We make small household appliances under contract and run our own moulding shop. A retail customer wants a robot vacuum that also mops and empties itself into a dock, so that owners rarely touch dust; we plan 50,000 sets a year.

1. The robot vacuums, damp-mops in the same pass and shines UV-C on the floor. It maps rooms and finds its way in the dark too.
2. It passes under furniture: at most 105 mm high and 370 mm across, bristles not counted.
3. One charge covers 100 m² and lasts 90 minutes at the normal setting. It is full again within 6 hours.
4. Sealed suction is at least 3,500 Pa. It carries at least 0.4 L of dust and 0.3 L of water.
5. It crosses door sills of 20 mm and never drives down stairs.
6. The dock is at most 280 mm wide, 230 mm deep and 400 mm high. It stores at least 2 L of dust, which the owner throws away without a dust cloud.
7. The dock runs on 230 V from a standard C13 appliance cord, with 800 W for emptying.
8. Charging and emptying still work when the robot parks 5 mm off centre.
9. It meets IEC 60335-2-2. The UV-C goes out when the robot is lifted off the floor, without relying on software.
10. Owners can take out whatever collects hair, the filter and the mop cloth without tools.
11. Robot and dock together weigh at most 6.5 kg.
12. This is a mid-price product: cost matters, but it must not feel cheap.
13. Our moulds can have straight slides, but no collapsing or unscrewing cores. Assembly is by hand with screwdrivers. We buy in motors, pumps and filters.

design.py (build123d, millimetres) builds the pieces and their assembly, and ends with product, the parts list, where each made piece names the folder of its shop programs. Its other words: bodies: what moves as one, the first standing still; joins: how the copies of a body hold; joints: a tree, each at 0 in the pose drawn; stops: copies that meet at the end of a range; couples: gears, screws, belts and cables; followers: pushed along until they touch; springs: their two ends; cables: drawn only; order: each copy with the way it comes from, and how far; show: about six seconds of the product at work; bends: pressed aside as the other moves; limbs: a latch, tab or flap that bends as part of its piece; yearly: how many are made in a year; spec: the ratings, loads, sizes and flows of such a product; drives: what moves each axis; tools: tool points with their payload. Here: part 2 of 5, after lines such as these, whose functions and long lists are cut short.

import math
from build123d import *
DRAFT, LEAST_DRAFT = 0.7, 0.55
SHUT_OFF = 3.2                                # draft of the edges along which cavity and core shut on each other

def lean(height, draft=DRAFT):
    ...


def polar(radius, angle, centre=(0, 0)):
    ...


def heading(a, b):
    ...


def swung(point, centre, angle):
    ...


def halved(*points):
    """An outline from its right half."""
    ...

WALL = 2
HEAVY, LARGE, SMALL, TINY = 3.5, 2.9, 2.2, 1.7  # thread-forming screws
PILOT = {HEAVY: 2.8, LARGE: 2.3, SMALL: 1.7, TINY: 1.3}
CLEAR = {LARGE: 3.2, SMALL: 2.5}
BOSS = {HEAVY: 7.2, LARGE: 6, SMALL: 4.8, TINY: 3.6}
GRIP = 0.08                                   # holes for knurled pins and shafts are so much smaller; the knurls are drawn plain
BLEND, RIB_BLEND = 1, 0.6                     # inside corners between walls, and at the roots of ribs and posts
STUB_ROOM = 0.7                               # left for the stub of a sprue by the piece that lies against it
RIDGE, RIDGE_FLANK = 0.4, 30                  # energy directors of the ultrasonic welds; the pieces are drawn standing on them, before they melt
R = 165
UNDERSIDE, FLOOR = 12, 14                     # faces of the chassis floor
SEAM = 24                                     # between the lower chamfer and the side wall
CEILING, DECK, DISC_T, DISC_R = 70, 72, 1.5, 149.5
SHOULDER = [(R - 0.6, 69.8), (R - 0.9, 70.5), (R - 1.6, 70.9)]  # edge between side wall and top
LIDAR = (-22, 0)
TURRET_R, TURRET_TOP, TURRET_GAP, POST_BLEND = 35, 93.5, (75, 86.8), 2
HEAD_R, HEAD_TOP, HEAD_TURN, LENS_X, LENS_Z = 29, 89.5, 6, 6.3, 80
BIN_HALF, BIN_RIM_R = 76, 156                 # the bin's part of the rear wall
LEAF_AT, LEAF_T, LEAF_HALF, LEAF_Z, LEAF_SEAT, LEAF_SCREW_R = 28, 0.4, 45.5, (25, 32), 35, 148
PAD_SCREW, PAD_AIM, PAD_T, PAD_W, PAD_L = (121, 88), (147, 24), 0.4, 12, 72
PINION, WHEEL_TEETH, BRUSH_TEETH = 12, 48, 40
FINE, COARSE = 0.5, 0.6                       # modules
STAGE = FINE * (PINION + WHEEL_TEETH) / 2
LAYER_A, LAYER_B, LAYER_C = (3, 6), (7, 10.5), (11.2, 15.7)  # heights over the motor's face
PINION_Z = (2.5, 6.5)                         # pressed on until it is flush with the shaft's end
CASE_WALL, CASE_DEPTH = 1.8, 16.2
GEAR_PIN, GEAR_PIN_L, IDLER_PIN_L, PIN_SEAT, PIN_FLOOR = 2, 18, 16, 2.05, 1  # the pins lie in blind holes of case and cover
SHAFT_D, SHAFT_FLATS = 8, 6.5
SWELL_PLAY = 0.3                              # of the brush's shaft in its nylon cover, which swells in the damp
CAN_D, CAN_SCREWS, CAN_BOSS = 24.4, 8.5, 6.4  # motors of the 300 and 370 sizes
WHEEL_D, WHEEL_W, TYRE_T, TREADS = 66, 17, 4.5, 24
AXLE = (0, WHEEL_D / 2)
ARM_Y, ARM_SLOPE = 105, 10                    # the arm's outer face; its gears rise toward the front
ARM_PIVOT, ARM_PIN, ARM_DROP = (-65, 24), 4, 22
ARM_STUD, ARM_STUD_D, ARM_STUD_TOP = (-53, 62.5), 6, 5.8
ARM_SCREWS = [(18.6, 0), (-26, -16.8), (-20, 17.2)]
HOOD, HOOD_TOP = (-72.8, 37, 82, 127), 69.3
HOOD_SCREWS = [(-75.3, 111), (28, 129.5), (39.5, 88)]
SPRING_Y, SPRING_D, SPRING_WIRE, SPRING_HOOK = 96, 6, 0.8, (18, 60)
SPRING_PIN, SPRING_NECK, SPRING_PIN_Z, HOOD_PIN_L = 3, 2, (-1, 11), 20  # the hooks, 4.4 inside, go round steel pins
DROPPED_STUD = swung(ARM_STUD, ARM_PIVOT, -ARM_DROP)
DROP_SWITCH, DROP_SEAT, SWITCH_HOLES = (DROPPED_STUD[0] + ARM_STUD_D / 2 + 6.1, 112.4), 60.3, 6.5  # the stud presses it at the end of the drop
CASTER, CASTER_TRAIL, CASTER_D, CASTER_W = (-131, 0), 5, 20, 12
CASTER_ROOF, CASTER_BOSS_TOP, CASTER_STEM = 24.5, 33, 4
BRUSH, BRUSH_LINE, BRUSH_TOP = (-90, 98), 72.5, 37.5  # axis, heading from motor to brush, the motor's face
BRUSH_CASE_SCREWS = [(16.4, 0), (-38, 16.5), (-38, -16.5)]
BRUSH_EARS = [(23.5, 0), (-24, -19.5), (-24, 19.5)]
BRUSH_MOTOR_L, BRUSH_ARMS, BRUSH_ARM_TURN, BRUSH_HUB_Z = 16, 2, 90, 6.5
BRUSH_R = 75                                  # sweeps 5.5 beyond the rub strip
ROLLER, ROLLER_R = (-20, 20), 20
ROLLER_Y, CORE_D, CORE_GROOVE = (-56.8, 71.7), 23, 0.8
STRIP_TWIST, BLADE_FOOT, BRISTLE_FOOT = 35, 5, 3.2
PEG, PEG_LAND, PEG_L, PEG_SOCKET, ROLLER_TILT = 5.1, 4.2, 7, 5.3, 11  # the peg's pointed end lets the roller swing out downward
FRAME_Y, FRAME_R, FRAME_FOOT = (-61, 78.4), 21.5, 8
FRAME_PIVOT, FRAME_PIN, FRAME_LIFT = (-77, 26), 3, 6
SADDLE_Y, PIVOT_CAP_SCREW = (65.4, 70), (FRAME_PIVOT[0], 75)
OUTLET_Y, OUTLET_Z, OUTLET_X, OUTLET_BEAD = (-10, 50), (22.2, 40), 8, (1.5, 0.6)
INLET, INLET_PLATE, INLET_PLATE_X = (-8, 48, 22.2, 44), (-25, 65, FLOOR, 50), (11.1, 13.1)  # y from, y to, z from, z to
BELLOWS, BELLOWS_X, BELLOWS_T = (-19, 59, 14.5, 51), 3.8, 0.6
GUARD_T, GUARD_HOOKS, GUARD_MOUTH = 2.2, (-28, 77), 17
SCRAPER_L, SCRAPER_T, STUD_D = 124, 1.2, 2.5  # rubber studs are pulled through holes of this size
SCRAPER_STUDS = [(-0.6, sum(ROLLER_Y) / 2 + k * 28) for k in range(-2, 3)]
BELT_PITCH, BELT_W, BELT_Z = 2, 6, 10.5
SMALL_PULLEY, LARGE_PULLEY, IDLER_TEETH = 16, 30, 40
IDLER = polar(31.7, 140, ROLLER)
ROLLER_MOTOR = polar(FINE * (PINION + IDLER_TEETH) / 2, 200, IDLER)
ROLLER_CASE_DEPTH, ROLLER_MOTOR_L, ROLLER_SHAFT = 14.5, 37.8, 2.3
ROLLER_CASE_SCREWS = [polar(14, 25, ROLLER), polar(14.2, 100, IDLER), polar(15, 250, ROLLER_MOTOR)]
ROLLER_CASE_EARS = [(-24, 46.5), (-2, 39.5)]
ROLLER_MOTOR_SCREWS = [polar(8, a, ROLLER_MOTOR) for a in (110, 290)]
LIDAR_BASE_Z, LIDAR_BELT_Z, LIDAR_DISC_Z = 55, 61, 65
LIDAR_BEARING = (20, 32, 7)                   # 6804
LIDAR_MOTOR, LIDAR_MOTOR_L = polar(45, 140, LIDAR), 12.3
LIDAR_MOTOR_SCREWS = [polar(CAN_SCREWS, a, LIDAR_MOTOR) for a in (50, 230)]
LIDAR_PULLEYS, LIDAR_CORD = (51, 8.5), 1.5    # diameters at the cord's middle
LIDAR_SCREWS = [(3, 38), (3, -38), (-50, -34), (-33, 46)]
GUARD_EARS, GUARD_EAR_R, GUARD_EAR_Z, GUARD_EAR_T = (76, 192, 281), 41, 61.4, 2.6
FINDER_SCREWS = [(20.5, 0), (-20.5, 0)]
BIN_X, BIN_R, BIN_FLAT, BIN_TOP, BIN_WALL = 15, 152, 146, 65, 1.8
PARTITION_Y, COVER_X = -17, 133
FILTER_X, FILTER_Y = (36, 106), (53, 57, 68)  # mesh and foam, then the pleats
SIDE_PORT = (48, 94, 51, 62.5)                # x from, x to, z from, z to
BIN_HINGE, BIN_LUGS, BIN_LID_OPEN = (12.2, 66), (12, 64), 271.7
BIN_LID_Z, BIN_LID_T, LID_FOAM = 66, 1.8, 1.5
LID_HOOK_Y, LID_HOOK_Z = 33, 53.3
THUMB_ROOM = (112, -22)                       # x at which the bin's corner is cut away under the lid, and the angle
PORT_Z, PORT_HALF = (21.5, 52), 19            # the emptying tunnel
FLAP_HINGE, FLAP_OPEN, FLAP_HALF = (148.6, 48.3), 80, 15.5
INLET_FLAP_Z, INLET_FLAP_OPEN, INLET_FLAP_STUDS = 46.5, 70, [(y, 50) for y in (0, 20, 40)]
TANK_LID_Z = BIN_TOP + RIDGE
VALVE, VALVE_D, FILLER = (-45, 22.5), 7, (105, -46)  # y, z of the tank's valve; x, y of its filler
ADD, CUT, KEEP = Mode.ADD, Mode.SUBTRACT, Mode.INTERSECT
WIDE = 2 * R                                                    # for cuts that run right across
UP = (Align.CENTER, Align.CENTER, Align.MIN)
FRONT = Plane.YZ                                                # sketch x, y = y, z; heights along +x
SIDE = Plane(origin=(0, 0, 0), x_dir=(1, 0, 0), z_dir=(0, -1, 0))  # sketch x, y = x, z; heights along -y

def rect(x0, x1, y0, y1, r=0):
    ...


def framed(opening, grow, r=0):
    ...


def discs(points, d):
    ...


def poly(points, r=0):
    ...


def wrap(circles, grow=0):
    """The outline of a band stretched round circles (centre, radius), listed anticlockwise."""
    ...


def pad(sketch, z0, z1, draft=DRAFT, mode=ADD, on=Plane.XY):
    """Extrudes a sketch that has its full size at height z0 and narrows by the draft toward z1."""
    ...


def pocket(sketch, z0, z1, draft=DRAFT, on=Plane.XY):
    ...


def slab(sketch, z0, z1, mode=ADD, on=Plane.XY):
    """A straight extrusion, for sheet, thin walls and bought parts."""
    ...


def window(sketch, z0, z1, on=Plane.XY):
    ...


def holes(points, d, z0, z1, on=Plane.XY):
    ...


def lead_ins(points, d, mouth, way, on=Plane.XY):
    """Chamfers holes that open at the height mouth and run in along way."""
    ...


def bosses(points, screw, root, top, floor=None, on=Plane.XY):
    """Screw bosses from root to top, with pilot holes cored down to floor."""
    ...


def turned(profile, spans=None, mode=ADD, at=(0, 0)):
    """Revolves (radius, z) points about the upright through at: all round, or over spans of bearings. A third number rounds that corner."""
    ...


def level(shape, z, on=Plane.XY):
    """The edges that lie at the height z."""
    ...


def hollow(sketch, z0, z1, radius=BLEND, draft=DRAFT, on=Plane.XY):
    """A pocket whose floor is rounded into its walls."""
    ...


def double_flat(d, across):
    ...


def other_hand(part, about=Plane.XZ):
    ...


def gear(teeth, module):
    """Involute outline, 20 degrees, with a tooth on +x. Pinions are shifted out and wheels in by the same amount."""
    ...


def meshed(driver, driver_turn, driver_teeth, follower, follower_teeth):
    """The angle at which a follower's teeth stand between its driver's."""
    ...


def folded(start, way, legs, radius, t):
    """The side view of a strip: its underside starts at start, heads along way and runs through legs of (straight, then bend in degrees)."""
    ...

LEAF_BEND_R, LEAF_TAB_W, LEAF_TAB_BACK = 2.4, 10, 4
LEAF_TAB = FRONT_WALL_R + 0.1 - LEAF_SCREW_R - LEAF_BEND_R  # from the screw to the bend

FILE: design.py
LEAF_DROP = LEAF_SEAT - LEAF_BEND_R - LEAF_Z[0]              # from the bend to the blade's lower edge


def make_bumper_leaf():
    """Origin under its screw; the blade stands at +y."""
    blade = LEAF_TAB + LEAF_BEND_R
    with BuildPart() as p:
        slab(folded((-LEAF_TAB_BACK, 0), 0, [(LEAF_TAB_BACK + LEAF_TAB, -90), (LEAF_DROP, 0)], LEAF_BEND_R, LEAF_T), -LEAF_TAB_W / 2, LEAF_TAB_W / 2, on=FRONT)
        slab(rect(-LEAF_HALF, LEAF_HALF, *(z - LEAF_SEAT for z in LEAF_Z), 1), -blade, -blade - LEAF_T, on=SIDE)
        holes([(0, 0)], CLEAR[SMALL], 0, LEAF_T)
    return p.part


PAD_BEND_R, PAD_TAG, PAD_TAG_W, PAD_RUN = 0.6, 8, 5, 6.7


def make_charging_pad():
    with BuildPart() as p:
        slab(rect(-PAD_W / 2, PAD_W / 2, -PAD_L, PAD_RUN - 1.5, 1), 0, PAD_T)
        slab(folded((0, 0), 0, [(PAD_RUN, 90), (PAD_TAG, 0)], PAD_BEND_R, PAD_T), -PAD_TAG_W / 2, PAD_TAG_W / 2, on=FRONT)
        holes([(0, 0)], CLEAR[SMALL], 0, PAD_T)
    return p.part


REFLECTOR_T, REFLECTOR_L, REFLECTOR_BEND_R = 0.3, 80, 0.6
REFLECTOR_BACK, REFLECTOR_WING, REFLECTOR_BEND = 4, 4, 55


def make_lamp_reflector():
    """A trough along x, open upward."""
    with BuildPart() as p:
        slab(folded((0, 0), 0, [(REFLECTOR_BACK / 2, REFLECTOR_BEND), (REFLECTOR_WING, 0)], REFLECTOR_BEND_R, REFLECTOR_T), -REFLECTOR_L / 2, REFLECTOR_L / 2, on=FRONT)
        mirror(about=Plane.XZ)
        holes([(REFLECTOR_L / 2 - 5, 0)], 1.5, 0, REFLECTOR_T)
    return p.part


# ================================================================ gears, shared by wheels and side brushes; z runs from the motor's face into the case
def train(output_teeth):
    """Axes of output, second cluster, first cluster and motor, and the angle of each in mesh."""
    last = COARSE * (PINION + output_teeth) / 2
    axes = [(0, 0), (-last, 0), (-last - STAGE, 0), (-last - 2 * STAGE, 0)]
    first = meshed(axes[3], 0, PINION, axes[2], WHEEL_TEETH)
    second = meshed(axes[2], first, PINION, axes[1], WHEEL_TEETH)
    return axes, [meshed(axes[1], second, PINION, axes[0], output_teeth), second, first, 0]


def cluster(layer, pinion_module, pinion_top):
    with BuildPart() as p:
        slab(gear(WHEEL_TEETH, FINE), *layer)
        slab(gear(PINION, pinion_module), layer[1], pinion_top)
        turned([(4.8, layer[1]), (5, layer[1] - 1.2), (9.3, layer[1] - 1.2), (9.5, layer[1])], mode=CUT)  # web
        holes([(0, 0)], GEAR_PIN + 0.1, layer[0], pinion_top)
        lead_ins([(0, 0)], GEAR_PIN + 0.1, layer[0], 1)
    return p.part


def make_first_cluster():
    return cluster(LAYER_A, FINE, LAYER_B[1] + 0.3)


def make_second_cluster():
    return cluster(LAYER_B, COARSE, LAYER_C[1] + 0.3)


def pinion(bore):
    with BuildPart() as p:
        slab(gear(PINION, FINE), *PINION_Z)
        holes([(0, 0)], bore - GRIP, *PINION_Z)
        lead_ins([(0, 0)], bore - GRIP, PINION_Z[0], 1)
    return p.part


def make_pinion():
    return pinion(2)


def make_roller_pinion():
    return pinion(ROLLER_SHAFT)


def case_room(output_teeth):
    axes = train(output_teeth)[0]
    return [(axes[0], max(COARSE * (output_teeth / 2 + 1) + 0.7, 13.6)), (axes[3], 12.3 if output_teeth == WHEEL_TEETH else 13)]


def cover_holes(screws, depth):
    """Pilot holes for a gearcase's cover, cored out from the other side."""
    pocket(discs(screws, PILOT[SMALL] + 0.05), depth, depth - 5.6, LEAST_DRAFT)
    pocket(discs(screws, 2.4), 0, depth - 7)


def gearcase(output_teeth, screws):
    """The tub that carries the motor and one end of each gear pin."""
    axes, room = train(output_teeth)[0], case_room(output_teeth)
    pad(wrap(room, CASE_WALL + 0.1), 0, CASE_DEPTH)
    pad(discs(screws, BOSS[SMALL] + 0.2), 0, CASE_DEPTH)
    hollow(wrap(room, 0.1), CASE_DEPTH, WALL)
    cover_holes(screws, CASE_DEPTH)
    pad(discs([axes[1]], 4.3), WALL, LAYER_B[0] - 0.2)
    slab(discs([axes[2]], 4.3), WALL, LAYER_A[0] - 0.2)
    holes(axes[1:3], PIN_SEAT, PIN_FLOOR, LAYER_B[0])
    for axis, layer in zip(axes[1:3], (LAYER_B, LAYER_A)):
        lead_ins([axis], PIN_SEAT, layer[0] - 0.2, -1)
    holes([axes[3]], CAN_BOSS + 0.1, 0, WALL)
    holes([(axes[3][0], s * CAN_SCREWS) for s in (1, -1)], 2.8, 0, WALL)


def gear_cover(output_teeth, screws, bore):
    axes, top = train(output_teeth)[0], CASE_DEPTH + CASE_WALL
    slab(wrap(case_room(output_teeth), CASE_WALL - 0.1), CASE_DEPTH, top)
    slab(discs(screws, BOSS[SMALL]), CASE_DEPTH, top)
    pad(discs([axes[2]], 4.4), CASE_DEPTH, LAYER_B[1] + 0.5)
    slab(discs(axes[1:3], 5), top, GEAR_PIN_L + 2 * PIN_FLOOR + 0.2)
    holes(axes[1:3], PIN_SEAT, LAYER_B[1], PIN_FLOOR + GEAR_PIN_L + 0.2)
    holes(screws, CLEAR[SMALL], CASE_DEPTH, top)
    holes([axes[0]], bore, CASE_DEPTH, top)
    for axis, d, mouth in zip(axes, (bore, PIN_SEAT, PIN_SEAT), (CASE_DEPTH, CASE_DEPTH, LAYER_B[1] + 0.5)):
        lead_ins([axis], d, mouth, 1)


# ================================================================ wheel modules
def on_arm(point):
    """An (x, z) of the robot in the right arm's own coordinates."""
    x, z = swung(point, AXLE, ARM_SLOPE)
    return x - AXLE[0], z - AXLE[1]


def arm_frame(side):
    return Plane((AXLE[0], side * ARM_Y, AXLE[1]), (math.cos(math.radians(ARM_SLOPE)), 0, -math.sin(math.radians(ARM_SLOPE))), (0, -side, 0))


WHEEL_BUSH, WHEEL_BUSH_Z = (SHAFT_D, 12, 8, 16, 2), 4.8  # bore, outside, length, flange and its thickness; the flange's seat
WHEEL_BUSH_END = WHEEL_BUSH_Z + WHEEL_BUSH[4] - WHEEL_BUSH[2]
WHEEL_JOURNAL = (WHEEL_BUSH_Z + WHEEL_BUSH[4] + 0.1, WHEEL_BUSH_END + 0.3)
WHEEL_SHAFT_END, ARM_EYE, ARM_RIM = -12, 20.4, -4


def make_right_arm():
    pivot, stud, motor = on_arm(ARM_PIVOT), on_arm(ARM_STUD), train(WHEEL_TEETH)[0][3]
    with BuildPart() as p:
        slab(wrap([(pivot, 4.4), (motor, 13), (stud, 3.6)]), 0, WALL)
        for end, height in ((pivot, 13), (stud, 4)):  # ribs out to the pivot and the spring's stud
            pad(wrap([(end, 1.1), (polar(13, heading(motor, end), motor), 1.1)]), WALL, height)
        gearcase(WHEEL_TEETH, ARM_SCREWS)
        pad(discs([pivot], 8.6), 0, ARM_EYE)
        pad(discs([stud], ARM_STUD_D + 0.1), WALL, ARM_STUD_TOP)
        pad(discs([stud], ARM_STUD_D + 0.05), 0, ARM_RIM)  # works the drop switch
        holes([stud], SPRING_PIN - GRIP, SPRING_PIN_Z[0], ARM_STUD_TOP)
        lead_ins([stud], SPRING_PIN - GRIP, ARM_STUD_TOP, -1)
        for end in (0, ARM_EYE):
            pocket(discs([pivot], ARM_PIN + 0.36), end, ARM_EYE / 2, LEAST_DRAFT)
        pad(discs([(0, 0)], 15.6), WALL, WHEEL_BUSH_Z)
        pocket(discs([(0, 0)], WHEEL_BUSH[1]), WHEEL_BUSH_Z, 0, LEAST_DRAFT)
        lead_ins([(0, 0)], WHEEL_BUSH[1], WHEEL_BUSH_Z, -1)
        lead_ins([pivot], ARM_PIN + 0.36, ARM_EYE, -1)
        turned([(8.9, 0), (9, ARM_RIM), (10.4, ARM_RIM), (10.5, 0)])  # labyrinth
    return p.part


def make_left_arm():
    return other_hand(make_right_arm())


def make_right_arm_cover():
    with BuildPart() as p:
        gear_cover(WHEEL_TEETH, ARM_SCREWS, 7.15)
    return p.part


def make_left_arm_cover():
    return other_hand(make_right_arm_cover())


def make_wheel_gear():
    with BuildPart() as p:
        slab(gear(WHEEL_TEETH, COARSE), *LAYER_C)
        turned([(5.5, LAYER_C[1]), (5.7, LAYER_C[0] + WALL), (11.3, LAYER_C[0] + WALL), (11.5, LAYER_C[1])], mode=CUT)
        pad(discs([(0, 0)], 9.6), LAYER_C[0], WHEEL_JOURNAL[0])
        pad(discs([(0, 0)], SHAFT_D - 0.05), *WHEEL_JOURNAL, LEAST_DRAFT)
        pad(double_flat(SHAFT_D - 0.22, SHAFT_FLATS), WHEEL_JOURNAL[1], WHEEL_SHAFT_END, LEAST_DRAFT)
        slab(discs([(0, 0)], 7), LAYER_C[1], CASE_DEPTH + CASE_WALL)
        pocket(discs([(0, 0)], 4.2), CASE_DEPTH + CASE_WALL, -1)
        holes([(0, 0)], PILOT[LARGE], WHEEL_SHAFT_END, -2.6)
    return p.part


HUB_R, HUB_GAP = WHEEL_D / 2 - TYRE_T, 1


def make_wheel_hub():
    """z runs outward from the arm's face."""
    z0, z1, seat, boss = HUB_GAP, HUB_GAP + WHEEL_W, -WHEEL_SHAFT_END, 0.3 - WHEEL_BUSH_END
    with BuildPart() as p:
        turned([(HUB_R, z0), (HUB_R - 0.2, z1), (4.1, z1), (4, seat + WALL, BLEND), (0, seat + WALL), (0, boss), (6.2, boss), (6.4, z1 - WALL, BLEND), (11.2, z1 - WALL, RIB_BLEND), (11.4, z0), (12.6, z0),
                (12.8, z1 - WALL, RIB_BLEND), (HUB_R - 2.2, z1 - WALL, BLEND), (HUB_R - WALL, z0)])
        for k in range(6):
            pad(Rot(0, 0, 60 * k) * rect(12, HUB_R - 1, -0.75, 0.75), z1 - WALL, z0 + 6)
        pocket(double_flat(SHAFT_D - 0.12, SHAFT_FLATS + 0.06), boss, seat, LEAST_DRAFT)
        pocket(rect(-3.6, 3.6, -1.2, 1.2), seat, seat + STUB_ROOM, 5)
        holes([(0, 0)], CLEAR[LARGE], seat, z1)
    return p.part


def make_tyre():
    z0, z1, r = HUB_GAP, HUB_GAP + WHEEL_W, WHEEL_D / 2
    middle = (z0 + z1) / 2
    with BuildPart() as p:
        turned([(HUB_R, z0), (r - 1, z0), (r - 0.1, z0 + 1), (r, middle), (r - 0.1, z1 - 1), (r - 1, z1), (HUB_R - 0.2, z1)])
        for face, root, stagger in ((z0, middle - 0.8, 0), (z1, middle + 0.8, 0.5)):
            pocket(Sketch([Rot(0, 0, (k + stagger) * 360 / TREADS) * rect(r - 1.9, r + 1, -1.8, 1.8).face() for k in range(TREADS)]), face, root, 1)
    return p.part


SWITCH_SCREWS = [(DROP_SWITCH[0], DROP_SWITCH[1] + s * SWITCH_HOLES / 2) for s in (1, -1)]
SWITCH_NOTCH = (DROP_SWITCH[0] + 6, DROP_SWITCH[0] + 11, HOOD[3] - 4, HOOD[3] + 1)  # for the drop switch's lead


def hood_room(inset):
    x0, x1, y0, y1 = (v + way * inset for v, way in zip(HOOD, (1, -1, 1, -1)))
    cut, top = 7 - 0.6 * inset, HOOD_TOP - inset
    with BuildPart(mode=Mode.PRIVATE) as p:
        pad(poly([(x0, y0), (x1 + 5, y0), (x1 + 5, y1), (x0 + cut, y1), (x0, y1 - cut)]), FLOOR, top)
        with BuildSketch(mode=Mode.PRIVATE) as arch:
            add(poly([(x0 - 5, FLOOR), (x1, FLOOR), (x1 - lean(top - FLOOR), top), (x0 - 5, top)]))
            fillet(arch.vertices().group_by(Axis.Y)[-1].sort_by(Axis.X)[-1], 30 - inset)
        slab(arch.sketch, 0, -WIDE, KEEP, SIDE)
        fillet(p.edges() - level(p, FLOOR) - p.edges().filter_by(Axis.Y).filter_by_position(Axis.X, x0 + cut, x1), 3 - inset)
    return p.part


def motor_gap(mode=CUT):
    """The wheel's motor swings in it."""
    pad(rect(-63.8, -24.7, HOOD[3] - 5, HOOD[3] + 5), FLOOR, 55.5, SHUT_OFF, mode)


def switch_notch(mode=CUT):
    pad(rect(*SWITCH_NOTCH), HOOD_TOP, HOOD_TOP - CASE_WALL - 5, SHUT_OFF, mode)


def make_right_wheel_hood():
    roof, stud = HOOD_TOP - CASE_WALL, DROPPED_STUD
    case_top = AXLE[1] + case_room(WHEEL_TEETH)[0][1] + CASE_WALL - 0.2
    with BuildPart() as p:
        add(hood_room(0))
        pad(discs(HOOD_SCREWS, BOSS[LARGE] + 0.4), FLOOR, FLOOR + 10, 1)
        add(hood_room(CASE_WALL), mode=CUT)
        holes(HOOD_SCREWS, PILOT[LARGE], FLOOR, FLOOR + 8.5)
        motor_gap()
        pad(rect(HOOD[0] + 1, ARM_PIVOT[0] + 4.7, ARM_Y + 0.15, ARM_Y + 3.4), roof, ARM_PIVOT[1] - 5, LEAST_DRAFT)  # outer cheek of the pivot
        holes([ARM_PIVOT], ARM_PIN - GRIP, -HOOD[2] + 1, -ARM_Y - 5, SIDE)
        pad(rect(2, 8, 88.5, 90.7), roof, case_top)  # upper stop
        pad(rect(4, 6.2, HOOD[2] + 1.2, 89.5), roof, case_top + 1)  # and its web
        pad(rect(stud[0] + ARM_STUD_D / 2, stud[0] + 17, SPRING_Y + 4, SPRING_Y + 6), roof, stud[1] - 0.4)  # drop stop
        x, z = SPRING_HOOK
        with BuildPart(mode=Mode.PRIVATE) as cheeks:  # carry the pin for the spring's rear hook
            for side in (1, -1):
                pad(rect(x - 4, x + 4, SPRING_Y + side * 3.8, SPRING_Y + side * 6.4), HOOD_TOP, z - 4)
            add(hood_room(0.5), mode=KEEP)
        add(cheeks.part)
        window(rect(ARM_STUD[0] - 4, x + 5, SPRING_Y - 3.8, SPRING_Y + 3.8), z, HOOD_TOP)
        holes([SPRING_HOOK], SPRING_PIN - GRIP, -HOOD[2] + 1, -SPRING_Y - 7, SIDE)
        bosses(SWITCH_SCREWS, TINY, roof, DROP_SEAT, DROP_SEAT + 5)
        switch_notch()
    return p.part


def make_left_wheel_hood():
    return other_hand(make_right_wheel_hood())


def coil(outer, wire, length):
    with BuildPart() as p:
        Cylinder(outer / 2, length, align=UP)
        Cylinder(outer / 2 - wire, length, align=UP, mode=CUT)
    return p.part


SPRING_LINE = heading(ARM_STUD, SPRING_HOOK)
SPRING_ENDS = polar(-(SPRING_NECK + SPRING_WIRE) / 2, SPRING_LINE, ARM_STUD), polar((SPRING_PIN + SPRING_WIRE) / 2, SPRING_LINE, SPRING_HOOK)  # the hooks bear on the pins' far sides
SPRING_FITTED = round(math.dist(*SPRING_ENDS), 1)


def make_wheel_spring():
    """Pulls with 11 N, which is 6.5 N at the tyre: less than the wheel carries, so the arm stays on its upper stop.
    At the end of the drop it still works the switch, with the robot on its back too."""
    return coil(SPRING_D, SPRING_WIRE, SPRING_FITTED)


# ================================================================ caster
FORK_ROOF = CASTER_D + 1.7


def axle_slot():
    """The axle snaps in from below, past a barb on a slender prong, and pulls out with its wheel for cleaning."""
    x, z, r = CASTER_TRAIL, CASTER_D / 2, (GEAR_PIN - GRIP) / 2
    throat = poly([(x - r, z), (x - r, z - 2), (x - 1.7, 2), (x + 1.7, 2), (x + 0.45, z - 1.4), (x + 0.45, z)])
    return discs([(x, z)], 2 * r) + throat + rect(x + 0.3, x + 1.4, z + 0.3, FORK_ROOF - WALL)


def make_caster_fork():
    half, axle = CASTER_W / 2 + 0.2, (CASTER_TRAIL, CASTER_D / 2)
    with BuildPart() as p:
        slab(discs([(0, 0)], 29), FORK_ROOF, FORK_ROOF + WALL)
        slab(discs([(0, 0)], 9), FORK_ROOF + WALL, CASTER_ROOF)
        for side in (1, -1):
            with BuildPart(mode=Mode.PRIVATE) as cheek:  # its front is a skid that lifts the wheel onto sills up to the chassis' underside
                pad(rect(-11.2, CASTER_TRAIL + 3.4, side * half, side * (half + 2.6)), FORK_ROOF, 0)
                slab(wrap([(axle, 7.2), ((2, FORK_ROOF + 4), 14), ((-9.4, 15.2), 2)]), -20, 20, KEEP, SIDE)
            add(cheek.part)
        holes([(0, 0)], CASTER_STEM - GRIP, FORK_ROOF, CASTER_ROOF)
        lead_ins([(0, 0)], CASTER_STEM - GRIP, FORK_ROOF, 1)
        window(axle_slot(), -20, 20, SIDE)
    return p.part


def make_caster_wheel():
    r, half = CASTER_D / 2, CASTER_W / 2
    with BuildPart() as p:
        with BuildSketch(Plane.XZ):
            with BuildLine():
                ThreePointArc((r - 2, -half), (r, 0), (r - 2, half))
                Polyline((r - 2, half), (r - 3.6, half), (r - 3.8, 1), (3.2, 1), (3, half), (1.08, half), (1.08, -half), (3, -half), (3.2, -1), (r - 3.8, -1), (r - 3.6, -half), (r - 2, -half))
            make_face()
        revolve(axis=Axis.Z)
    return p.part


STEM_HEAD, STEM_GROOVE = (7, 1.3), (3.2, 0.65)
STEM_GROOVE_Z = CASTER_BOSS_TOP + 0.1 - FORK_ROOF
STEM_L = round(STEM_GROOVE_Z + 2.4, 1)


def make_caster_stem():
    r, (head, high), (groove, wide), z = CASTER_STEM / 2, STEM_HEAD, STEM_GROOVE, STEM_GROOVE_Z
    with BuildPart() as p:
        turned([(0, -high), (head / 2 - 0.3, -high), (head / 2, -high + 0.3), (head / 2, 0), (r, 0), (r, z), (groove / 2, z), (groove / 2, z + wide), (r, z + wide), (r, STEM_L - 0.4), (r - 0.4, STEM_L), (0, STEM_L)])
    return p.part


# ================================================================ side brushes
BRUSH_SHAFT_END = BRUSH_TOP - BRUSH_HUB_Z - 1.7


def make_brush_case():
    with BuildPart() as p:
        for x, y in BRUSH_EARS:
            slab(wrap([((x, y), 3.8), ((min(x, 8), y / 2), 5)]), 0, WALL)
        gearcase(BRUSH_TEETH, BRUSH_CASE_SCREWS)
        holes(BRUSH_EARS, CLEAR[LARGE], 0, WALL)
        pad(discs([(0, 0)], 7.6), WALL, 5)
        pocket(discs([(0, 0)], 4.12), 5, 0, LEAST_DRAFT)
        lead_ins([(0, 0)], 4.12, 5, -1)
    return p.part


def make_brush_cover():
    with BuildPart() as p:
        gear_cover(BRUSH_TEETH, BRUSH_CASE_SCREWS, SHAFT_D + SWELL_PLAY)
    return p.part

def make_brush_gear():
    journal = CASE_DEPTH + CASE_WALL + 0.6
    with BuildPart() as p:
        slab(gear(BRUSH_TEETH, COARSE), *LAYER_C)
        turned([(5, LAYER_C[1]), (5.2, LAYER_C[0] + WALL), (9.3, LAYER_C[0] + WALL), (9.5, LAYER_C[1])], mode=CUT)
        pad(discs([(0, 0)], 5.2), LAYER_C[0], 5.1)
        slab(discs([(0, 0)], 3.9), 5.1, 1)
        slab(discs([(0, 0)], 9.6), LAYER_C[1], CASE_DEPTH - 0.1)
        pad(discs([(0, 0)], SHAFT_D - 0.04), CASE_DEPTH - 0.1, journal, LEAST_DRAFT)
        pad(double_flat(SHAFT_D - 0.1, SHAFT_FLATS), journal, BRUSH_SHAFT_END, LEAST_DRAFT)
        pocket(discs([(0, 0)], PILOT[SMALL] + 0.1), BRUSH_SHAFT_END, LAYER_C[1], LEAST_DRAFT)
        pocket(discs([(0, 0)], PILOT[SMALL]), 1, LAYER_C[1] - 1.5, LEAST_DRAFT)
    return p.part


TUFT_ROOT, TUFT_D = (15, 25), 2.4


def make_brush_hub():
    z, seat = BRUSH_HUB_Z, BRUSH_HUB_Z + 1.7
    with BuildPart() as p:
        turned([(0, z), (13, z), (13, z + 1), (12.6, z + 2.2), (6.3, z + 2.6), (6.1, FLOOR), (0, FLOOR)])
        for k in range(BRUSH_ARMS):
            turn = Rot(0, 0, BRUSH_ARM_TURN + k * 360 / BRUSH_ARMS)
            slab(turn * rect(11, TUFT_ROOT[1], -2.6, 2.6, 1), z - 0.6, z + 2.2)
            window(turn * rect(TUFT_ROOT[0], TUFT_ROOT[1], -TUFT_D / 2, TUFT_D / 2), z - 0.6, z + 1)
        pocket(double_flat(SHAFT_D + 0.02, SHAFT_FLATS + 0.06), FLOOR, seat, LEAST_DRAFT)
        holes([(0, 0)], CLEAR[SMALL], z, seat)
    return p.part


def make_brush_tuft():
    """As the floor bends it; free, its tip hangs 3 lower."""
    z = BRUSH_HUB_Z + 1
    with BuildPart() as p:
        slab(rect(*TUFT_ROOT, -TUFT_D / 2 + 0.03, TUFT_D / 2 - 0.03), z - TUFT_D, z)
        for x, top, wide, high in ((TUFT_ROOT[1], z, TUFT_D - 0.06, TUFT_D), (BRUSH_R, 1, 6, 1)):
            with BuildSketch(FRONT.offset(x)):
                with Locations((0, top - high / 2)):
                    Rectangle(wide, high)
        loft()
    return p.part


# ================================================================ roller module
def arch(radius, foot_radius):
    """Half a circle over the roller's axis, on legs that end at the frame's foot."""
    x, z = ROLLER
    with BuildSketch(mode=Mode.PRIVATE) as s:
        with BuildLine():
            ThreePointArc((x + radius, z), (x, z + radius), (x - radius, z))
            Polyline((x - radius, z), (x - foot_radius, FRAME_FOOT), (x + foot_radius, FRAME_FOOT), (x + radius, z))
        make_face()
    return s.sketch


SPIGOT = (OUTLET_Y[0] - 2.2, OUTLET_Y[1] + 2.2, ROLLER[1], OUTLET_Z[1] + WALL)  # outside of the outlet


def make_roller_frame():
    (x, z), (y0, y1), outer, (wide, high) = ROLLER, FRAME_Y, FRAME_R + WALL, OUTLET_BEAD
    with BuildPart() as p:
        slab(arch(outer, outer - 0.15), -y0, -y1, on=SIDE)
        slab(poly([(y0, z), (y0 + 0.15, FRAME_FOOT), (y1 - 0.15, FRAME_FOOT), (y1, z), (y1 - 0.4, z + 32), (y0 + 0.4, z + 32)]), -WIDE, WIDE, KEEP, FRONT)
        pad(rect(x, OUTLET_X, *SPIGOT[:2]), *SPIGOT[2:])
        for end in (SPIGOT[2] - high, SPIGOT[3] + high):  # bead that keeps the bellows on
            pad(rect(OUTLET_X - wide, OUTLET_X, SPIGOT[0] - high, SPIGOT[1] + high), z, end)
        for ex, ez in ROLLER_CASE_EARS:  # lugs for the gearcase
            pad(rect(ex - 2.4, ex + 2.4, y0 + 0.02, y0 + 9), z, ez + 2.6, LEAST_DRAFT)
        with BuildPart(mode=Mode.PRIVATE) as arm:
            pad(rect(FRAME_PIVOT[0] - 4.2, x - 10, 61.4, SADDLE_Y[0] - 0.2), z, z + 14)
            slab(wrap([(FRAME_PIVOT, 4.1), ((FRAME_PIVOT[0] + 2, 0), 6.5), ((x, z), 14)]), 0, -WIDE, KEEP, SIDE)
        add(arm.part)
        for y in GUARD_HOOKS:  # ledges that the guard's hooks catch on
            slab(rect(x - outer - 0.9, x + outer + 0.9, y - 11, y - 3), z - 1.5, z)
        with BuildPart(mode=Mode.PRIVATE) as room:
            slab(arch(FRAME_R, FRAME_R + 0.15), -y0, -y1, on=SIDE)
            pad(rect(-WIDE, WIDE, y0 + 2.1, y1 - 2.1), FRAME_FOOT, z + outer, mode=KEEP)
        add(room.part, mode=CUT)
        pocket(rect(*OUTLET_Y, *OUTLET_Z, 2), OUTLET_X + 0.1, x + 2, on=FRONT)
        pocket(rect(x - 7.2, x + 7.2, y0 - 2, y0 + 5), FRAME_FOOT, z + 7.2)  # for the drive pulley's bush
        pocket(rect(x - 6.25, x + 6.25, y1 - 5, y1 + 2), FRAME_FOOT, z + 6)  # for the end cap
        holes(ROLLER_CASE_EARS, PILOT[SMALL], -y0 + 1, -y0 - 7, SIDE)
        holes([FRAME_PIVOT], FRAME_PIN - GRIP, -60, -SADDLE_Y[1], SIDE)
    return p.part


def make_roller_guard():
    (x, z), (y0, y1), outer, foot = ROLLER, FRAME_Y, FRAME_R + WALL, FRAME_FOOT - GUARD_T
    with BuildPart() as p:
        slab(rect(x - outer - 2.9, x + outer + 2.9, y0 + 0.3, y1, 2), foot, FRAME_FOOT)
        chamfer(p.edges().group_by(Axis.Z)[0], 1.2)
        window(rect(x - GUARD_MOUTH, x + GUARD_MOUTH, *ROLLER_Y, 2), foot, FRAME_FOOT)
        holes(SCRAPER_STUDS, STUD_D, foot, FRAME_FOOT)
        pad(rect(x - 6, x + 6, y1 - 2.1, y1 - 0.2), FRAME_FOOT, z - 6)  # holds the end cap up
        for y in GUARD_HOOKS:
            for side in (1, -1):
                inner, barb = x + side * (outer + 1.1), x + side * (outer + 0.25)
                with BuildPart(mode=Mode.PRIVATE) as hook:
                    slab(poly([(inner, FRAME_FOOT), (inner + side * 1.6, FRAME_FOOT), (inner + side * 1.4, z + 3.2), (inner + side * 0.4, z + 3.2), (barb, z + 1.2), (barb, z + 0.7), (inner - side * 0.15, z)]),
                         -y + 11, -y + 3, on=SIDE)
                    pad(rect(-WIDE, WIDE, y - 10.8, y - 3.2), FRAME_FOOT, z + 4, SHUT_OFF, KEEP)
                add(hook.part)
                window(rect(inner, barb - side * 0.8, y - 10.8, y - 3.2), foot, FRAME_FOOT)  # lets the mould form the barb
    return p.part


def studs(points, root, length, on=Plane.XY):
    """Rubber studs that are pulled through a wall of this length, which lies from the height root along its sign."""
    way = math.copysign(1, length)
    slab(discs(points, STUD_D + 0.1), root, root + length, on=on)
    pad(discs(points, STUD_D + 0.8), root + length, root + length + way * 1.3, 30, on=on)


def make_scraper():
    """Rests on the floor behind the roller, so that what it sweeps is thrown up into the outlet."""
    x, top, y = ROLLER[0] + GUARD_MOUTH, FRAME_FOOT - GUARD_T, sum(ROLLER_Y) / 2
    back, under = 2 * SCRAPER_STUDS[0][0] - x, top - SCRAPER_T
    with BuildPart() as p:
        slab(poly([(x, top), (back, top), (back, under), (x + SCRAPER_T, under), (x + SCRAPER_T, 0), (x + 0.5, 0), (x, under)]), -y + SCRAPER_L / 2, -y - SCRAPER_L / 2, on=SIDE)
        studs(SCRAPER_STUDS, top, GUARD_T)
    return p.part


INLET_WALL = Plane((BIN_X + BIN_WALL + lean(BIN_TOP), 0, 0), (0, 1, 0), (1, 0, lean(1)))  # inside of the bin's front wall; sketch x, y = y, z


def make_inlet_gasket():
    """Bellows: a collar behind the outlet's bead, a fold that rolls as the roller rides up, a neck in the inlet plate and a lip against the bin."""
    x0, (x1, x2), t, tip = BELLOWS_X, INLET_PLATE_X, BELLOWS_T, BIN_X + 0.8
    with BuildPart() as p:
        slab(rect(*BELLOWS, 8), x0, x1, on=FRONT)
        fillet(p.faces().filter_by(Plane.YZ).edges(), 3)
        with BuildPart(mode=Mode.PRIVATE) as room:
            slab(framed(BELLOWS, -t, 8 - t), x0 + t, x1 - t, on=FRONT)
            fillet(room.faces().filter_by(Plane.YZ).edges(), 3 - t)
        add(room.part, mode=CUT)
        slab(framed(SPIGOT, 1.2, 1.2), x0, OUTLET_X - OUTLET_BEAD[0], on=FRONT)
        window(framed(SPIGOT, -0.15), x0, OUTLET_X, FRONT)
        slab(framed(INLET, 1.2, 3.2), x1, x2, on=FRONT)
        slab(framed(INLET, 2.4, 4.4), x2, x2 + 0.8, on=FRONT)
        pad(framed(INLET, 3.6, 5.6), tip, x2 + 0.8, 40, on=FRONT)
        pocket(framed(INLET, 2.7, 4.7), tip, x2 + 0.8, 40, FRONT)
        window(rect(*INLET, 2), x1 - t, tip, FRONT)
        window(rect(*INLET_PLATE), 0.28 - BIN_WALL, 0, INLET_WALL)  # the lip follows the bin's wall, further than it sits
    return p.part


def make_inlet_plate():
    with BuildPart() as p:
        slab(rect(*INLET_PLATE, 1), *INLET_PLATE_X, on=FRONT)
        window(framed(INLET, 1.1, 3.1), *INLET_PLATE_X, FRONT)
    return p.part


def roller_room():
    return [(ROLLER, 11.2), (IDLER, 11.3), (ROLLER_MOTOR, 12)]


ROLLER_BUSH, ROLLER_BUSH_Z = (10, 12, 7, 18, 1), 4
ROLLER_JOURNAL = (ROLLER_BUSH_Z + ROLLER_BUSH[4] + 0.1, ROLLER_BUSH_Z + ROLLER_BUSH[4] - ROLLER_BUSH[2])


def make_roller_gearcase():
    """Sketch x, y are the robot's x, z; z runs outward from the motor's face."""
    with BuildPart() as p:
        pad(wrap([(FRAME_PIVOT, 4.1), (ROLLER_MOTOR, 11)]), 0, WALL)
        for ear in ROLLER_CASE_EARS:
            slab(wrap([(ear, 3.2), (polar(8, heading(ROLLER, ear), ROLLER), 7)]), 0, WALL)
        pad(discs([FRAME_PIVOT], 7.6), 0, SADDLE_Y[0] + FRAME_Y[0] - 0.2)
        pad(wrap(roller_room(), CASE_WALL + 0.1), 0, ROLLER_CASE_DEPTH)
        pad(discs(ROLLER_CASE_SCREWS, BOSS[SMALL] + 0.2), 0, ROLLER_CASE_DEPTH)
        hollow(wrap(roller_room(), 0.1), ROLLER_CASE_DEPTH, WALL)
        cover_holes(ROLLER_CASE_SCREWS, ROLLER_CASE_DEPTH)
        pad(discs([ROLLER], 15.6), WALL, ROLLER_BUSH_Z)
        pocket(discs([ROLLER], ROLLER_BUSH[1]), ROLLER_BUSH_Z, 0, LEAST_DRAFT)
        slab(discs([IDLER], 5), WALL, LAYER_A[0] - 0.2)
        holes([IDLER], PIN_SEAT, PIN_FLOOR, LAYER_A[0])
        lead_ins([IDLER], PIN_SEAT, LAYER_A[0] - 0.2, -1)
        lead_ins([ROLLER], ROLLER_BUSH[1], ROLLER_BUSH_Z, -1)
        holes([ROLLER_MOTOR], 10.1, 0, WALL)
        holes(ROLLER_MOTOR_SCREWS, 2.8, 0, WALL)
        holes(ROLLER_CASE_EARS, CLEAR[SMALL], 0, WALL)
        holes([FRAME_PIVOT], FRAME_PIN - GRIP, 0, LAYER_A[1])
    return p.part


def make_roller_gear_cover():
    z0, z1 = ROLLER_CASE_DEPTH, ROLLER_CASE_DEPTH + CASE_WALL
    with BuildPart() as p:
        slab(wrap(roller_room(), CASE_WALL - 0.1), z0, z1)
        slab(discs(ROLLER_CASE_SCREWS, BOSS[SMALL]), z0, z1)
        holes(ROLLER_CASE_SCREWS, CLEAR[SMALL], z0, z1)
        slab(discs([IDLER], 5), z1, IDLER_PIN_L + 2 * PIN_FLOOR + 0.2)
        holes([IDLER], PIN_SEAT, z0, PIN_FLOOR + IDLER_PIN_L + 0.2)
        holes([ROLLER], 6.15, z0, z1)
        lead_ins([IDLER], PIN_SEAT, z0, 1)
        lead_ins([ROLLER], 6.15, z0, 1)
    return p.part


def pitch_radius(teeth):
    return teeth * BELT_PITCH / (2 * math.pi)


def pulley(teeth):
    """Outline for a round-tooth belt of 2 mm pitch (GT2)."""
    land = pitch_radius(teeth) - 0.254
    with BuildSketch(mode=Mode.PRIVATE) as s:
        Circle(land)
        with PolarLocations(land - 0.15, teeth):
            Circle(0.62, mode=CUT)
    return s.sketch


def make_roller_idler():
    with BuildPart() as p:
        slab(gear(IDLER_TEETH, FINE), *LAYER_A)
        slab(discs([(0, 0)], 12.4), LAYER_A[1], BELT_Z - BELT_W / 2 - 0.3)
        slab(pulley(SMALL_PULLEY), BELT_Z - BELT_W / 2 - 0.3, ROLLER_CASE_DEPTH - 0.2)
        holes([(0, 0)], GEAR_PIN + 0.1, LAYER_A[0], ROLLER_CASE_DEPTH)
    return p.part


def make_roller_pulley():
    z0, z1 = BELT_Z - BELT_W / 2 - 0.3, ROLLER_CASE_DEPTH - 0.2
    with BuildPart() as p:
        slab(pulley(LARGE_PULLEY), z0, z1)
        slab(discs([(0, 0)], 20.6), z0 - 1.2, z0)
        slab(discs([(0, 0)], 12), ROLLER_JOURNAL[0], z0 - 1.2)
        slab(discs([(0, 0)], ROLLER_BUSH[0] - 0.12), *ROLLER_JOURNAL)
        turned([(3.6, z1), (3.7, z0 + 0.8), (6.5, z0 + 0.8), (6.6, z1)], mode=CUT)
        slab(discs([(0, 0)], 6), z1, ROLLER_CASE_DEPTH + CASE_WALL)
        pocket(rect(-PEG_SOCKET / 2, PEG_SOCKET / 2, -PEG_SOCKET / 2, PEG_SOCKET / 2), ROLLER_JOURNAL[1], 5)
        pocket(discs([(0, 0)], 3), ROLLER_CASE_DEPTH + CASE_WALL, 7)
    return p.part


def make_roller_belt():
    """The back and the land between the teeth; the teeth lie in the pulleys' grooves."""
    wheels = [(ROLLER, pitch_radius(LARGE_PULLEY)), (IDLER, pitch_radius(SMALL_PULLEY))]
    with BuildPart() as p:
        slab(wrap(wheels, 0.6), BELT_Z - BELT_W / 2, BELT_Z + BELT_W / 2)
        window(wrap(wheels, -0.254), 0, ROLLER_CASE_DEPTH)
    return p.part


ROLLER_L = ROLLER_Y[1] - ROLLER_Y[0]
CORE_DRAFT = 0.52
BLADE_TURNS, BRISTLE_TURNS = ([first - STRIP_TWIST / 2 + a for a in (0, 180)] for first in (0, 90))


def make_roller_core():
    """z runs from the open end to the drive peg."""
    with BuildPart() as p:
        pad(discs([(0, 0)], CORE_D + 2 * CORE_GROOVE), WALL, ROLLER_L, CORE_DRAFT)
        for foot, turns in ((BLADE_FOOT, BLADE_TURNS), (BRISTLE_FOOT, BRISTLE_TURNS)):  # grooves that locate the strips and take their drag
            with BuildPart(mode=Mode.PRIVATE) as groove:
                add(chevron(poly(halved((9.6, foot / 2 - 0.1), (13, foot / 2 + 1.4)))))
                pocket(discs([(0, 0)], CORE_D), WALL, ROLLER_L, CORE_DRAFT)
            add([Rot(0, 0, turn) * groove.part for turn in turns], mode=CUT)
        pocket(discs([(0, 0)], CORE_D - 2 * WALL), WALL, ROLLER_L - WALL, CORE_DRAFT)
        pad(rect(-PEG / 2, PEG / 2, -PEG / 2, PEG / 2), ROLLER_L, ROLLER_L + PEG_LAND)
        half = PEG / 2 - lean(PEG_LAND)
        pad(rect(-half, half, -half, half), ROLLER_L + PEG_LAND, ROLLER_L + PEG_L, 15)
        holes([(0, 0)], 2, ROLLER_L - WALL, ROLLER_L + PEG_L - 2)
    return p.part


def make_roller_plug():
    r, bore, face = CORE_D / 2 - WALL, (ROLLER_BEARING[0] - GRIP) / 2, WALL - RIDGE
    ridge = [(r + 1.7, face), (r + 1.47, WALL), (r + 1.33, WALL), (r + 1.1, face)]
    with BuildPart() as p:
        turned([(bore, 0), (14, 0), (14, face), *ridge, (r - 0.02, face), (r - 0.07, 7), (r - 1.7, 7), (r - 1.8, WALL, BLEND), (3.4, WALL, BLEND), (3.3, 9), (bore, 9)])
        lead_ins([(0, 0)], 2 * bore, 0, 1)
    return p.part


def chevron(section):
    """A strip that stands on the roller and winds one way to the middle and back."""
    with BuildPart(mode=Mode.PRIVATE) as p:
        for way in (1, -1):
            add(Solid.extrude_linear_with_rotation(Plane.XY.offset(ROLLER_L / 2) * section.face(), (0, 0, ROLLER_L / 2), (0, 0, way * (ROLLER_L / 2 - 3)), way * STRIP_TWIST))
    return p.part


def make_roller_blade():
    with BuildPart() as p:
        add(chevron(rect(10, ROLLER_R, -0.7, 0.7)))
        add(chevron(rect(9, 12.3, -BLADE_FOOT / 2, BLADE_FOOT / 2)))
        pocket(discs([(0, 0)], CORE_D), WALL, ROLLER_L, CORE_DRAFT)
    return p.part


def make_roller_bristles():
    half, twist, count = ROLLER_L / 2 - 3, STRIP_TWIST, 11
    with BuildPart() as p:
        add(chevron(rect(9, 13, -BRISTLE_FOOT / 2, BRISTLE_FOOT / 2)))
        with Locations(*[Plane((*polar(12, twist * abs(k) / (count + 0.5)), ROLLER_L / 2 + half * k / (count + 0.5)), z_dir=(*polar(1, twist * abs(k) / (count + 0.5)), 0)) for k in range(-count, count + 1) if k]):
            Cylinder(1.1, ROLLER_R - 12, align=UP)
        pocket(discs([(0, 0)], CORE_D), WALL, ROLLER_L, CORE_DRAFT)
    return p.part


ROLLER_BEARING = (3, 7, 3)                    # 683
END_CAP_Y, END_CAP_T = 73.4, 2.2


def make_roller_end_cap():
    """z runs outward from its inner face."""
    with BuildPart() as p:
        slab(discs([(0, 0)], 18), 0, END_CAP_T)
        slab(rect(-6, 6, -6, 6, 1), END_CAP_T, FRAME_Y[1] - END_CAP_Y)
        holes([(0, 0)], ROLLER_BEARING[1] + 0.1, 0, ROLLER_BEARING[2])
        holes([(0, 0)], 5.4, 0, 6)
    return p.part


def make_felt_washer():
    with BuildPart() as p:
        slab(discs([(0, 0)], 20), 0, 1.5)
        holes([(0, 0)], 7.4, 0, 1.5)
    return p.part


def make_pivot_cap():
    """Origin under its screw."""
    with BuildPart() as p:
        slab(rect(-3.5, 3.5, SADDLE_Y[0] + 0.2 - PIVOT_CAP_SCREW[1], 3.5, 1.5), 0, WALL)
        holes([(0, 0)], CLEAR[SMALL], 0, WALL)
    return p.part


# ================================================================ lidar
def make_lidar_base():
    z0, z1 = LIDAR_BASE_Z, LIDAR_BASE_Z + WALL
    with BuildPart() as p:
        slab(wrap([(LIDAR, 28), (LIDAR_MOTOR, 12.4)]), z0, z1)
        for at in LIDAR_SCREWS:
            slab(wrap([(at, 4), (polar(18, heading(LIDAR, at), LIDAR), 8)]), z0, z1)
        slab(discs([LIDAR], 23), z1, z1 + 1)
        slab(discs([LIDAR], LIDAR_BEARING[0] - 0.15), z1 + 1, LIDAR_DISC_Z - 0.4)
        pocket(discs([LIDAR], 16), z0, LIDAR_DISC_Z)
        holes(LIDAR_SCREWS, CLEAR[LARGE], z0, z1)
        holes([LIDAR_MOTOR], CAN_BOSS + 0.1, z0, z1)
        holes(LIDAR_MOTOR_SCREWS, 2.3, z0, z1)
    return p.part


def groove(pitch_d):
    """(radius, z) of a V groove for the round belt, from its lower lip to its upper."""
    r, z, root = pitch_d / 2, LIDAR_BELT_Z, LIDAR_CORD / 2 * math.sqrt(2)
    return [(r + 0.5, z - root - 0.5), (r - root + 0.2, z - 0.2), (r - root + 0.2, z + 0.2), (r + 0.5, z + root + 0.5)]


def make_lidar_rotor():
    z0, z1, top, seat, r = LIDAR_BASE_Z + 3, LIDAR_DISC_Z, LIDAR_DISC_Z + WALL, LIDAR_BEARING[1] / 2, LIDAR_PULLEYS[0] / 2
    with BuildPart() as p:
        turned([(14.5, top), (14.5, z1), (seat + 0.06, z1), (seat + 0.13, z0), (seat + 1.9, z0), (seat + 2, z1, BLEND), (r - 2.5, z1, BLEND), (r - 2.4, z0 + 0.4), (r + 0.5, z0 + 0.4), *groove(2 * r), (r + 0.6, z1),
                (HEAD_R - 1.8, z1), (HEAD_R - 1.8, top)])
        slab(Sketch([rect(x - 3, x + 3, -2.3, 2.3).face() for x, y in FINDER_SCREWS]), z1 - 3, z1)
        holes(FINDER_SCREWS, PILOT[SMALL], z1 - 3, top)
    return p.part


def make_lidar_pulley():
    r, z0, z1 = LIDAR_PULLEYS[1] / 2, LIDAR_BELT_Z - 2.5, LIDAR_BELT_Z + 2.5
    with BuildPart() as p:
        turned([(1 - GRIP / 2, z0), (r + 0.5, z0), *groove(2 * r), (r + 0.5, z1), (1 - GRIP / 2, z1)])
    return p.part


def make_lidar_belt():
    wheels = [(LIDAR, LIDAR_PULLEYS[0] / 2), (LIDAR_MOTOR, LIDAR_PULLEYS[1] / 2)]
    path = Pos(0, 0, LIDAR_BELT_Z) * wrap(wheels).wire()
    with BuildPart() as p:
        with BuildSketch(Plane(path @ 0, z_dir=path % 0)):
            Circle(LIDAR_CORD / 2)
        sweep(path=path)
    return p.part


def lidar_eyes():
    with BuildSketch(mode=Mode.PRIVATE) as s:
        with Locations((LENS_X, LENS_Z), (-LENS_X, LENS_Z)):
            Rectangle(8.4, 10.2)
        fillet(s.vertices().group_by(Axis.Y)[0], 4)
    return s.sketch


def make_lidar_hood():
    r, z0 = HEAD_R, LIDAR_DISC_Z
    with BuildPart() as p:
        turned([(r - 1.78, z0), (r + 0.1, z0), (r - 0.2, HEAD_TOP - 1), (r - 1.2, HEAD_TOP), (0, HEAD_TOP), (0, HEAD_TOP - 1.6), (r - 2.1, HEAD_TOP - 1.6, BLEND), (r - 1.78, z0 + WALL)])
        window(lidar_eyes(), 20, r + 1, SIDE)
    return p.part


def turret_layer(z0, z1, flare=0):
    """Profile of a slice of the guard's wall; flare opens its top and bottom outward."""
    return [(TURRET_R - 3.5, z0 + flare), (TURRET_R + 2, z0 - flare), (TURRET_R + 2, z1 + flare), (TURRET_R - 3.5, z1 - flare)]


def turret_post(middle, half):
    """Side view of a post, blended into the rim and the roof."""
    z0, z1 = TURRET_GAP
    with BuildSketch(mode=Mode.PRIVATE) as s:
        add(rect(middle - half - POST_BLEND + 0.4, middle + half + POST_BLEND - 0.4, CEILING, TURRET_TOP))
        for side in (1, -1):
            add(rect(middle + side * half, middle + side * (half + 10), z0 - 0.5, z1 + 0.5, POST_BLEND + 0.5), mode=CUT)
    return s.sketch


def make_turret_guard():
    r, (gap0, gap1) = TURRET_R, TURRET_GAP
    with BuildPart() as p:
        turned([(r - 1.8, CEILING), (r + 0.75, CEILING), (r + 0.65, gap0 - 0.7), (r + 0.2, gap0), (r, TURRET_TOP - 3), (r - 3, TURRET_TOP), (0, TURRET_TOP), (0, TURRET_TOP - WALL),
                (r - 3.8, TURRET_TOP - WALL), (r - 2.3, TURRET_TOP - 3.6)])
        with BuildPart(mode=Mode.PRIVATE) as view:  # the beam's way out, between three posts
            turned(turret_layer(gap0, gap1, 0.4))
            window(turret_post(0, 2.2), 0, 2 * r, SIDE)
            window(turret_post(polar(r - 1, 30)[1], 1.9), -2 * r, 2 * r, FRONT)
        add(view.part, mode=CUT)
        for angle in GUARD_EARS:
            turn = Rot(0, 0, angle)
            with BuildPart(mode=Mode.PRIVATE) as leg:
                slab(poly([(r - 1.7, GUARD_EAR_Z), (r + 0.9, GUARD_EAR_Z), (r + 0.8, CEILING), (r - 1.8, CEILING)]), -4, 4, on=SIDE)
                pad(rect(0, 2 * r, -3.6, 3.6), CEILING, GUARD_EAR_Z, SHUT_OFF, KEEP)
            add(turn * leg.part)
            slab(turn * wrap([((r + 1.5, 0), 3.1), ((GUARD_EAR_R, 0), 3.1)]), GUARD_EAR_Z, GUARD_EAR_Z + GUARD_EAR_T)
        holes([polar(GUARD_EAR_R, a) for a in GUARD_EARS], CLEAR[SMALL], GUARD_EAR_Z, GUARD_EAR_Z + GUARD_EAR_T)
    return p.part


# ================================================================ bin and tank
def bin_plan(inset=0, y0=-BIN_HALF, y1=BIN_HALF, thumb=True):
    with BuildSketch(mode=Mode.PRIVATE) as s:
        add(rect(BIN_X + inset, BIN_FLAT - inset, y0 + inset + 0.2, y1 - inset - 0.2))
        Circle(BIN_R - inset, mode=KEEP)
        if thumb:
            add(Pos(THUMB_ROOM[0], BIN_HALF) * Rot(0, 0, THUMB_ROOM[1]) * rect(-20, 40, -inset, 20), mode=CUT)
        fillet(s.vertices(), max(3 - inset, 1))
    return s.sketch


def tank_plan(inset):
    return bin_plan(inset, y1=PARTITION_Y + 1.2)


def bin_outside():
    with BuildPart(mode=Mode.PRIVATE) as p:
        pad(bin_plan(), BIN_TOP, FLOOR)
    return p.part


def knuckle(axis, radius, root):
    """Side view of a hinge lug from its eye to a root of (x, z from, z to)."""
    return discs([axis], 2 * radius) + rect(axis[0], *root)


DISCHARGE = (-13, 13, PORT_Z[0] + 3, PORT_Z[1] - 8)
BIN_FLOOR = FLOOR + BIN_WALL
LID_EYE = (LID_HOOK_Y - 4, LID_HOOK_Y + 4, LID_HOOK_Z, LID_HOOK_Z + 3.7)  # in the lid's hook


def bin_front_holes():
    return rect(*INLET, 2) + discs([VALVE], VALVE_D) + discs(INLET_FLAP_STUDS, STUD_D)


def make_bin():
    x0, x1 = FILTER_X
    with BuildPart() as p:
        add(bin_outside())
        hollow(tank_plan(BIN_WALL), BIN_TOP, BIN_FLOOR)
        hollow(bin_plan(BIN_WALL, y0=PARTITION_Y - 1.2), BIN_TOP, BIN_FLOOR)  # dust
        for x, way in ((x0, -1), (x1, 1)):  # channels for the filters
            pad(rect(x, x + way * 2.3, FILTER_Y[0] - 2.2, BIN_HALF - 1.2), BIN_FLOOR, BIN_TOP, LEAST_DRAFT)
            for y in (FILTER_Y[0] - 2.2, FILTER_Y[2]):
                pad(rect(x + way * 1.2, x - way * 3, y, y + 2.2), BIN_FLOOR, BIN_TOP, LEAST_DRAFT)
        window(bin_front_holes(), BIN_X - 1, BIN_X + 4, FRONT)
        window(rect(*DISCHARGE, 2), BIN_FLAT - 4, BIN_FLAT + 1, FRONT)
        window(rect(*SIDE_PORT, 2), -BIN_HALF + 3.5, -BIN_HALF - 1, SIDE)
        for y in BIN_LUGS:
            slab(knuckle(BIN_HINGE, 2.6, (BIN_X + 1, BIN_HINGE[1] - 2.6, BIN_TOP)), -y + 2, -y - 2, on=SIDE)
        holes([BIN_HINGE], GEAR_PIN - GRIP, 0, -BIN_HALF, SIDE)
        x, z = BIN_FLAT - 0.3, LID_HOOK_Z  # the bead that holds the lid, with a ramp each way
        slab(poly([(x, z - 0.35), (x + 1.15, z + 0.6), (x + 1.15, z + 1), (x, z + 3.3)]), -LID_EYE[0] - 0.3, -LID_EYE[1] + 0.3, on=SIDE)
        for side in (1, -1):  # keep the flap's pin in its seats
            slab(rect(side * (PORT_HALF + 0.1), side * (PORT_HALF + 1.9), FLAP_HINGE[1] - 0.9, FLAP_HINGE[1] + 0.9), BIN_FLAT - 1, FLAP_HINGE[0] - 1.05, on=FRONT)
    return p.part


def make_tank_lid():
    z, skirt, crest = TANK_LID_Z, BIN_TOP - WALL, BIN_WALL - 0.35
    with BuildPart() as p:
        pad(tank_plan(crest - 0.3), z, BIN_TOP, RIDGE_FLANK)
        pocket(tank_plan(crest + 0.07), BIN_TOP, z, RIDGE_FLANK)
        slab(tank_plan(BIN_WALL + 0.15) - tank_plan(BIN_WALL + 1.5), skirt, z)  # locates it for welding
        slab(bin_plan(0, y1=PARTITION_Y + 0.1), z, z + WALL)
        holes([FILLER], 16, z, z + WALL)
    return p.part


def make_inlet_flap():
    """Suction bends it open; when the blower stops it shuts the inlet and keeps the dirt in."""
    y0, y1 = INLET[0] - 2, INLET[1] + 2
    with BuildPart() as p:
        slab(rect(y0, y1, INLET[2] - 2.2, INLET_FLAP_Z + 3, 2), 0, BELLOWS_T, on=INLET_WALL)
        slab(rect(y0, y1, INLET_FLAP_Z + 1.5, INLET_FLAP_Z + 7, 1), 0, 1.6, on=INLET_WALL)
        studs(INLET_FLAP_STUDS, 0, -BIN_WALL, INLET_WALL)
    return p.part


def make_fill_plug():
    under, z = TANK_LID_Z, TANK_LID_Z + WALL
    with BuildPart() as p:
        turned([(0, z + 1.5), (10.5, z + 1.5), (10.5, z), (8.3, z), (8.3, under), (8.7, under - 0.4), (7.4, under - 2), (6, under - 2), (6, z), (0, z)])
        slab(rect(8, 17, -4, 4, 2), z + 0.3, z + 1.5)  # tab
        holes([(0, 0)], 1.3, z, z + 1.5)  # lets air in as the pump draws
    return p.part


def make_bin_lid():
    z0, z1 = BIN_LID_Z, BIN_LID_Z + BIN_LID_T
    with BuildPart() as p:
        slab(bin_plan(0, y0=PARTITION_Y + 0.1, thumb=False), z0, z1)
        for y0, y1 in ((BIN_LUGS[0] + 2.2, BIN_LUGS[0] + 8), (BIN_LUGS[1] - 8, BIN_LUGS[1] - 2.2)):
            slab(knuckle(BIN_HINGE, 2.6, (BIN_X + 1, z0, z1)), -y0, -y1, on=SIDE)
        holes([BIN_HINGE], GEAR_PIN + 0.15, 0, -BIN_HALF, SIDE)
        slab(rect(BIN_FLAT - 1, BIN_FLAT + 1.6, LID_HOOK_Y - 7, LID_HOOK_Y + 7), z0, z1)
        pad(rect(BIN_FLAT + 0.1, BIN_FLAT + 1.6, LID_HOOK_Y - 7, LID_HOOK_Y + 7), z0, LID_HOOK_Z - 2.3, LEAST_DRAFT)  # hook
        window(rect(*LID_EYE), BIN_FLAT, BIN_FLAT + 2, FRONT)
    return p.part


def make_bin_lid_gasket():
    """Lies on the bin's rim and on the top of the filters."""
    with BuildPart() as p:
        slab(bin_plan(0, y0=PARTITION_Y + 0.1), 0, LID_FOAM)
        window(bin_plan(4, y0=PARTITION_Y - 0.5) - rect(FILTER_X[0] - 3, FILTER_X[1] + 3, FILTER_Y[0] - 2.5, WIDE), 0, LID_FOAM)
    return p.part


def bin_cover_outside():
    with BuildPart(mode=Mode.PRIVATE) as p:
        turned([(0, FLOOR + 0.3), (161.3, FLOOR + 0.3), (R, SEAM), *SHOULDER, (BIN_RIM_R + 0.4, 71.5), (0, 71.5)])
        pad(rect(-BIN_HALF, BIN_HALF, FLOOR + 0.25, 2 * DECK), COVER_X, R + 1, mode=KEEP, on=FRONT)
    return p.part


def flap_seats(mode=CUT):
    """The flap's pin lies at their narrow end."""
    x, z = FLAP_HINGE
    pad(rect(-PORT_HALF - 2.35, PORT_HALF + 2.35, z - 1.35, z + 1.35), BIN_FLAT - 2, x + 1.05, SHUT_OFF, mode, FRONT)


def button_gap():
    """For the latch's button."""
    with BuildPart(mode=Mode.PRIVATE) as p:
        pad(rect(-24.7, 24.7, 60, DECK + 5), BIN_RIM_R - 5, R, SHUT_OFF, on=FRONT)
        slab(discs([(0, 0)], 2 * 161.6), 68, DECK + 5, KEEP)
    return p.part
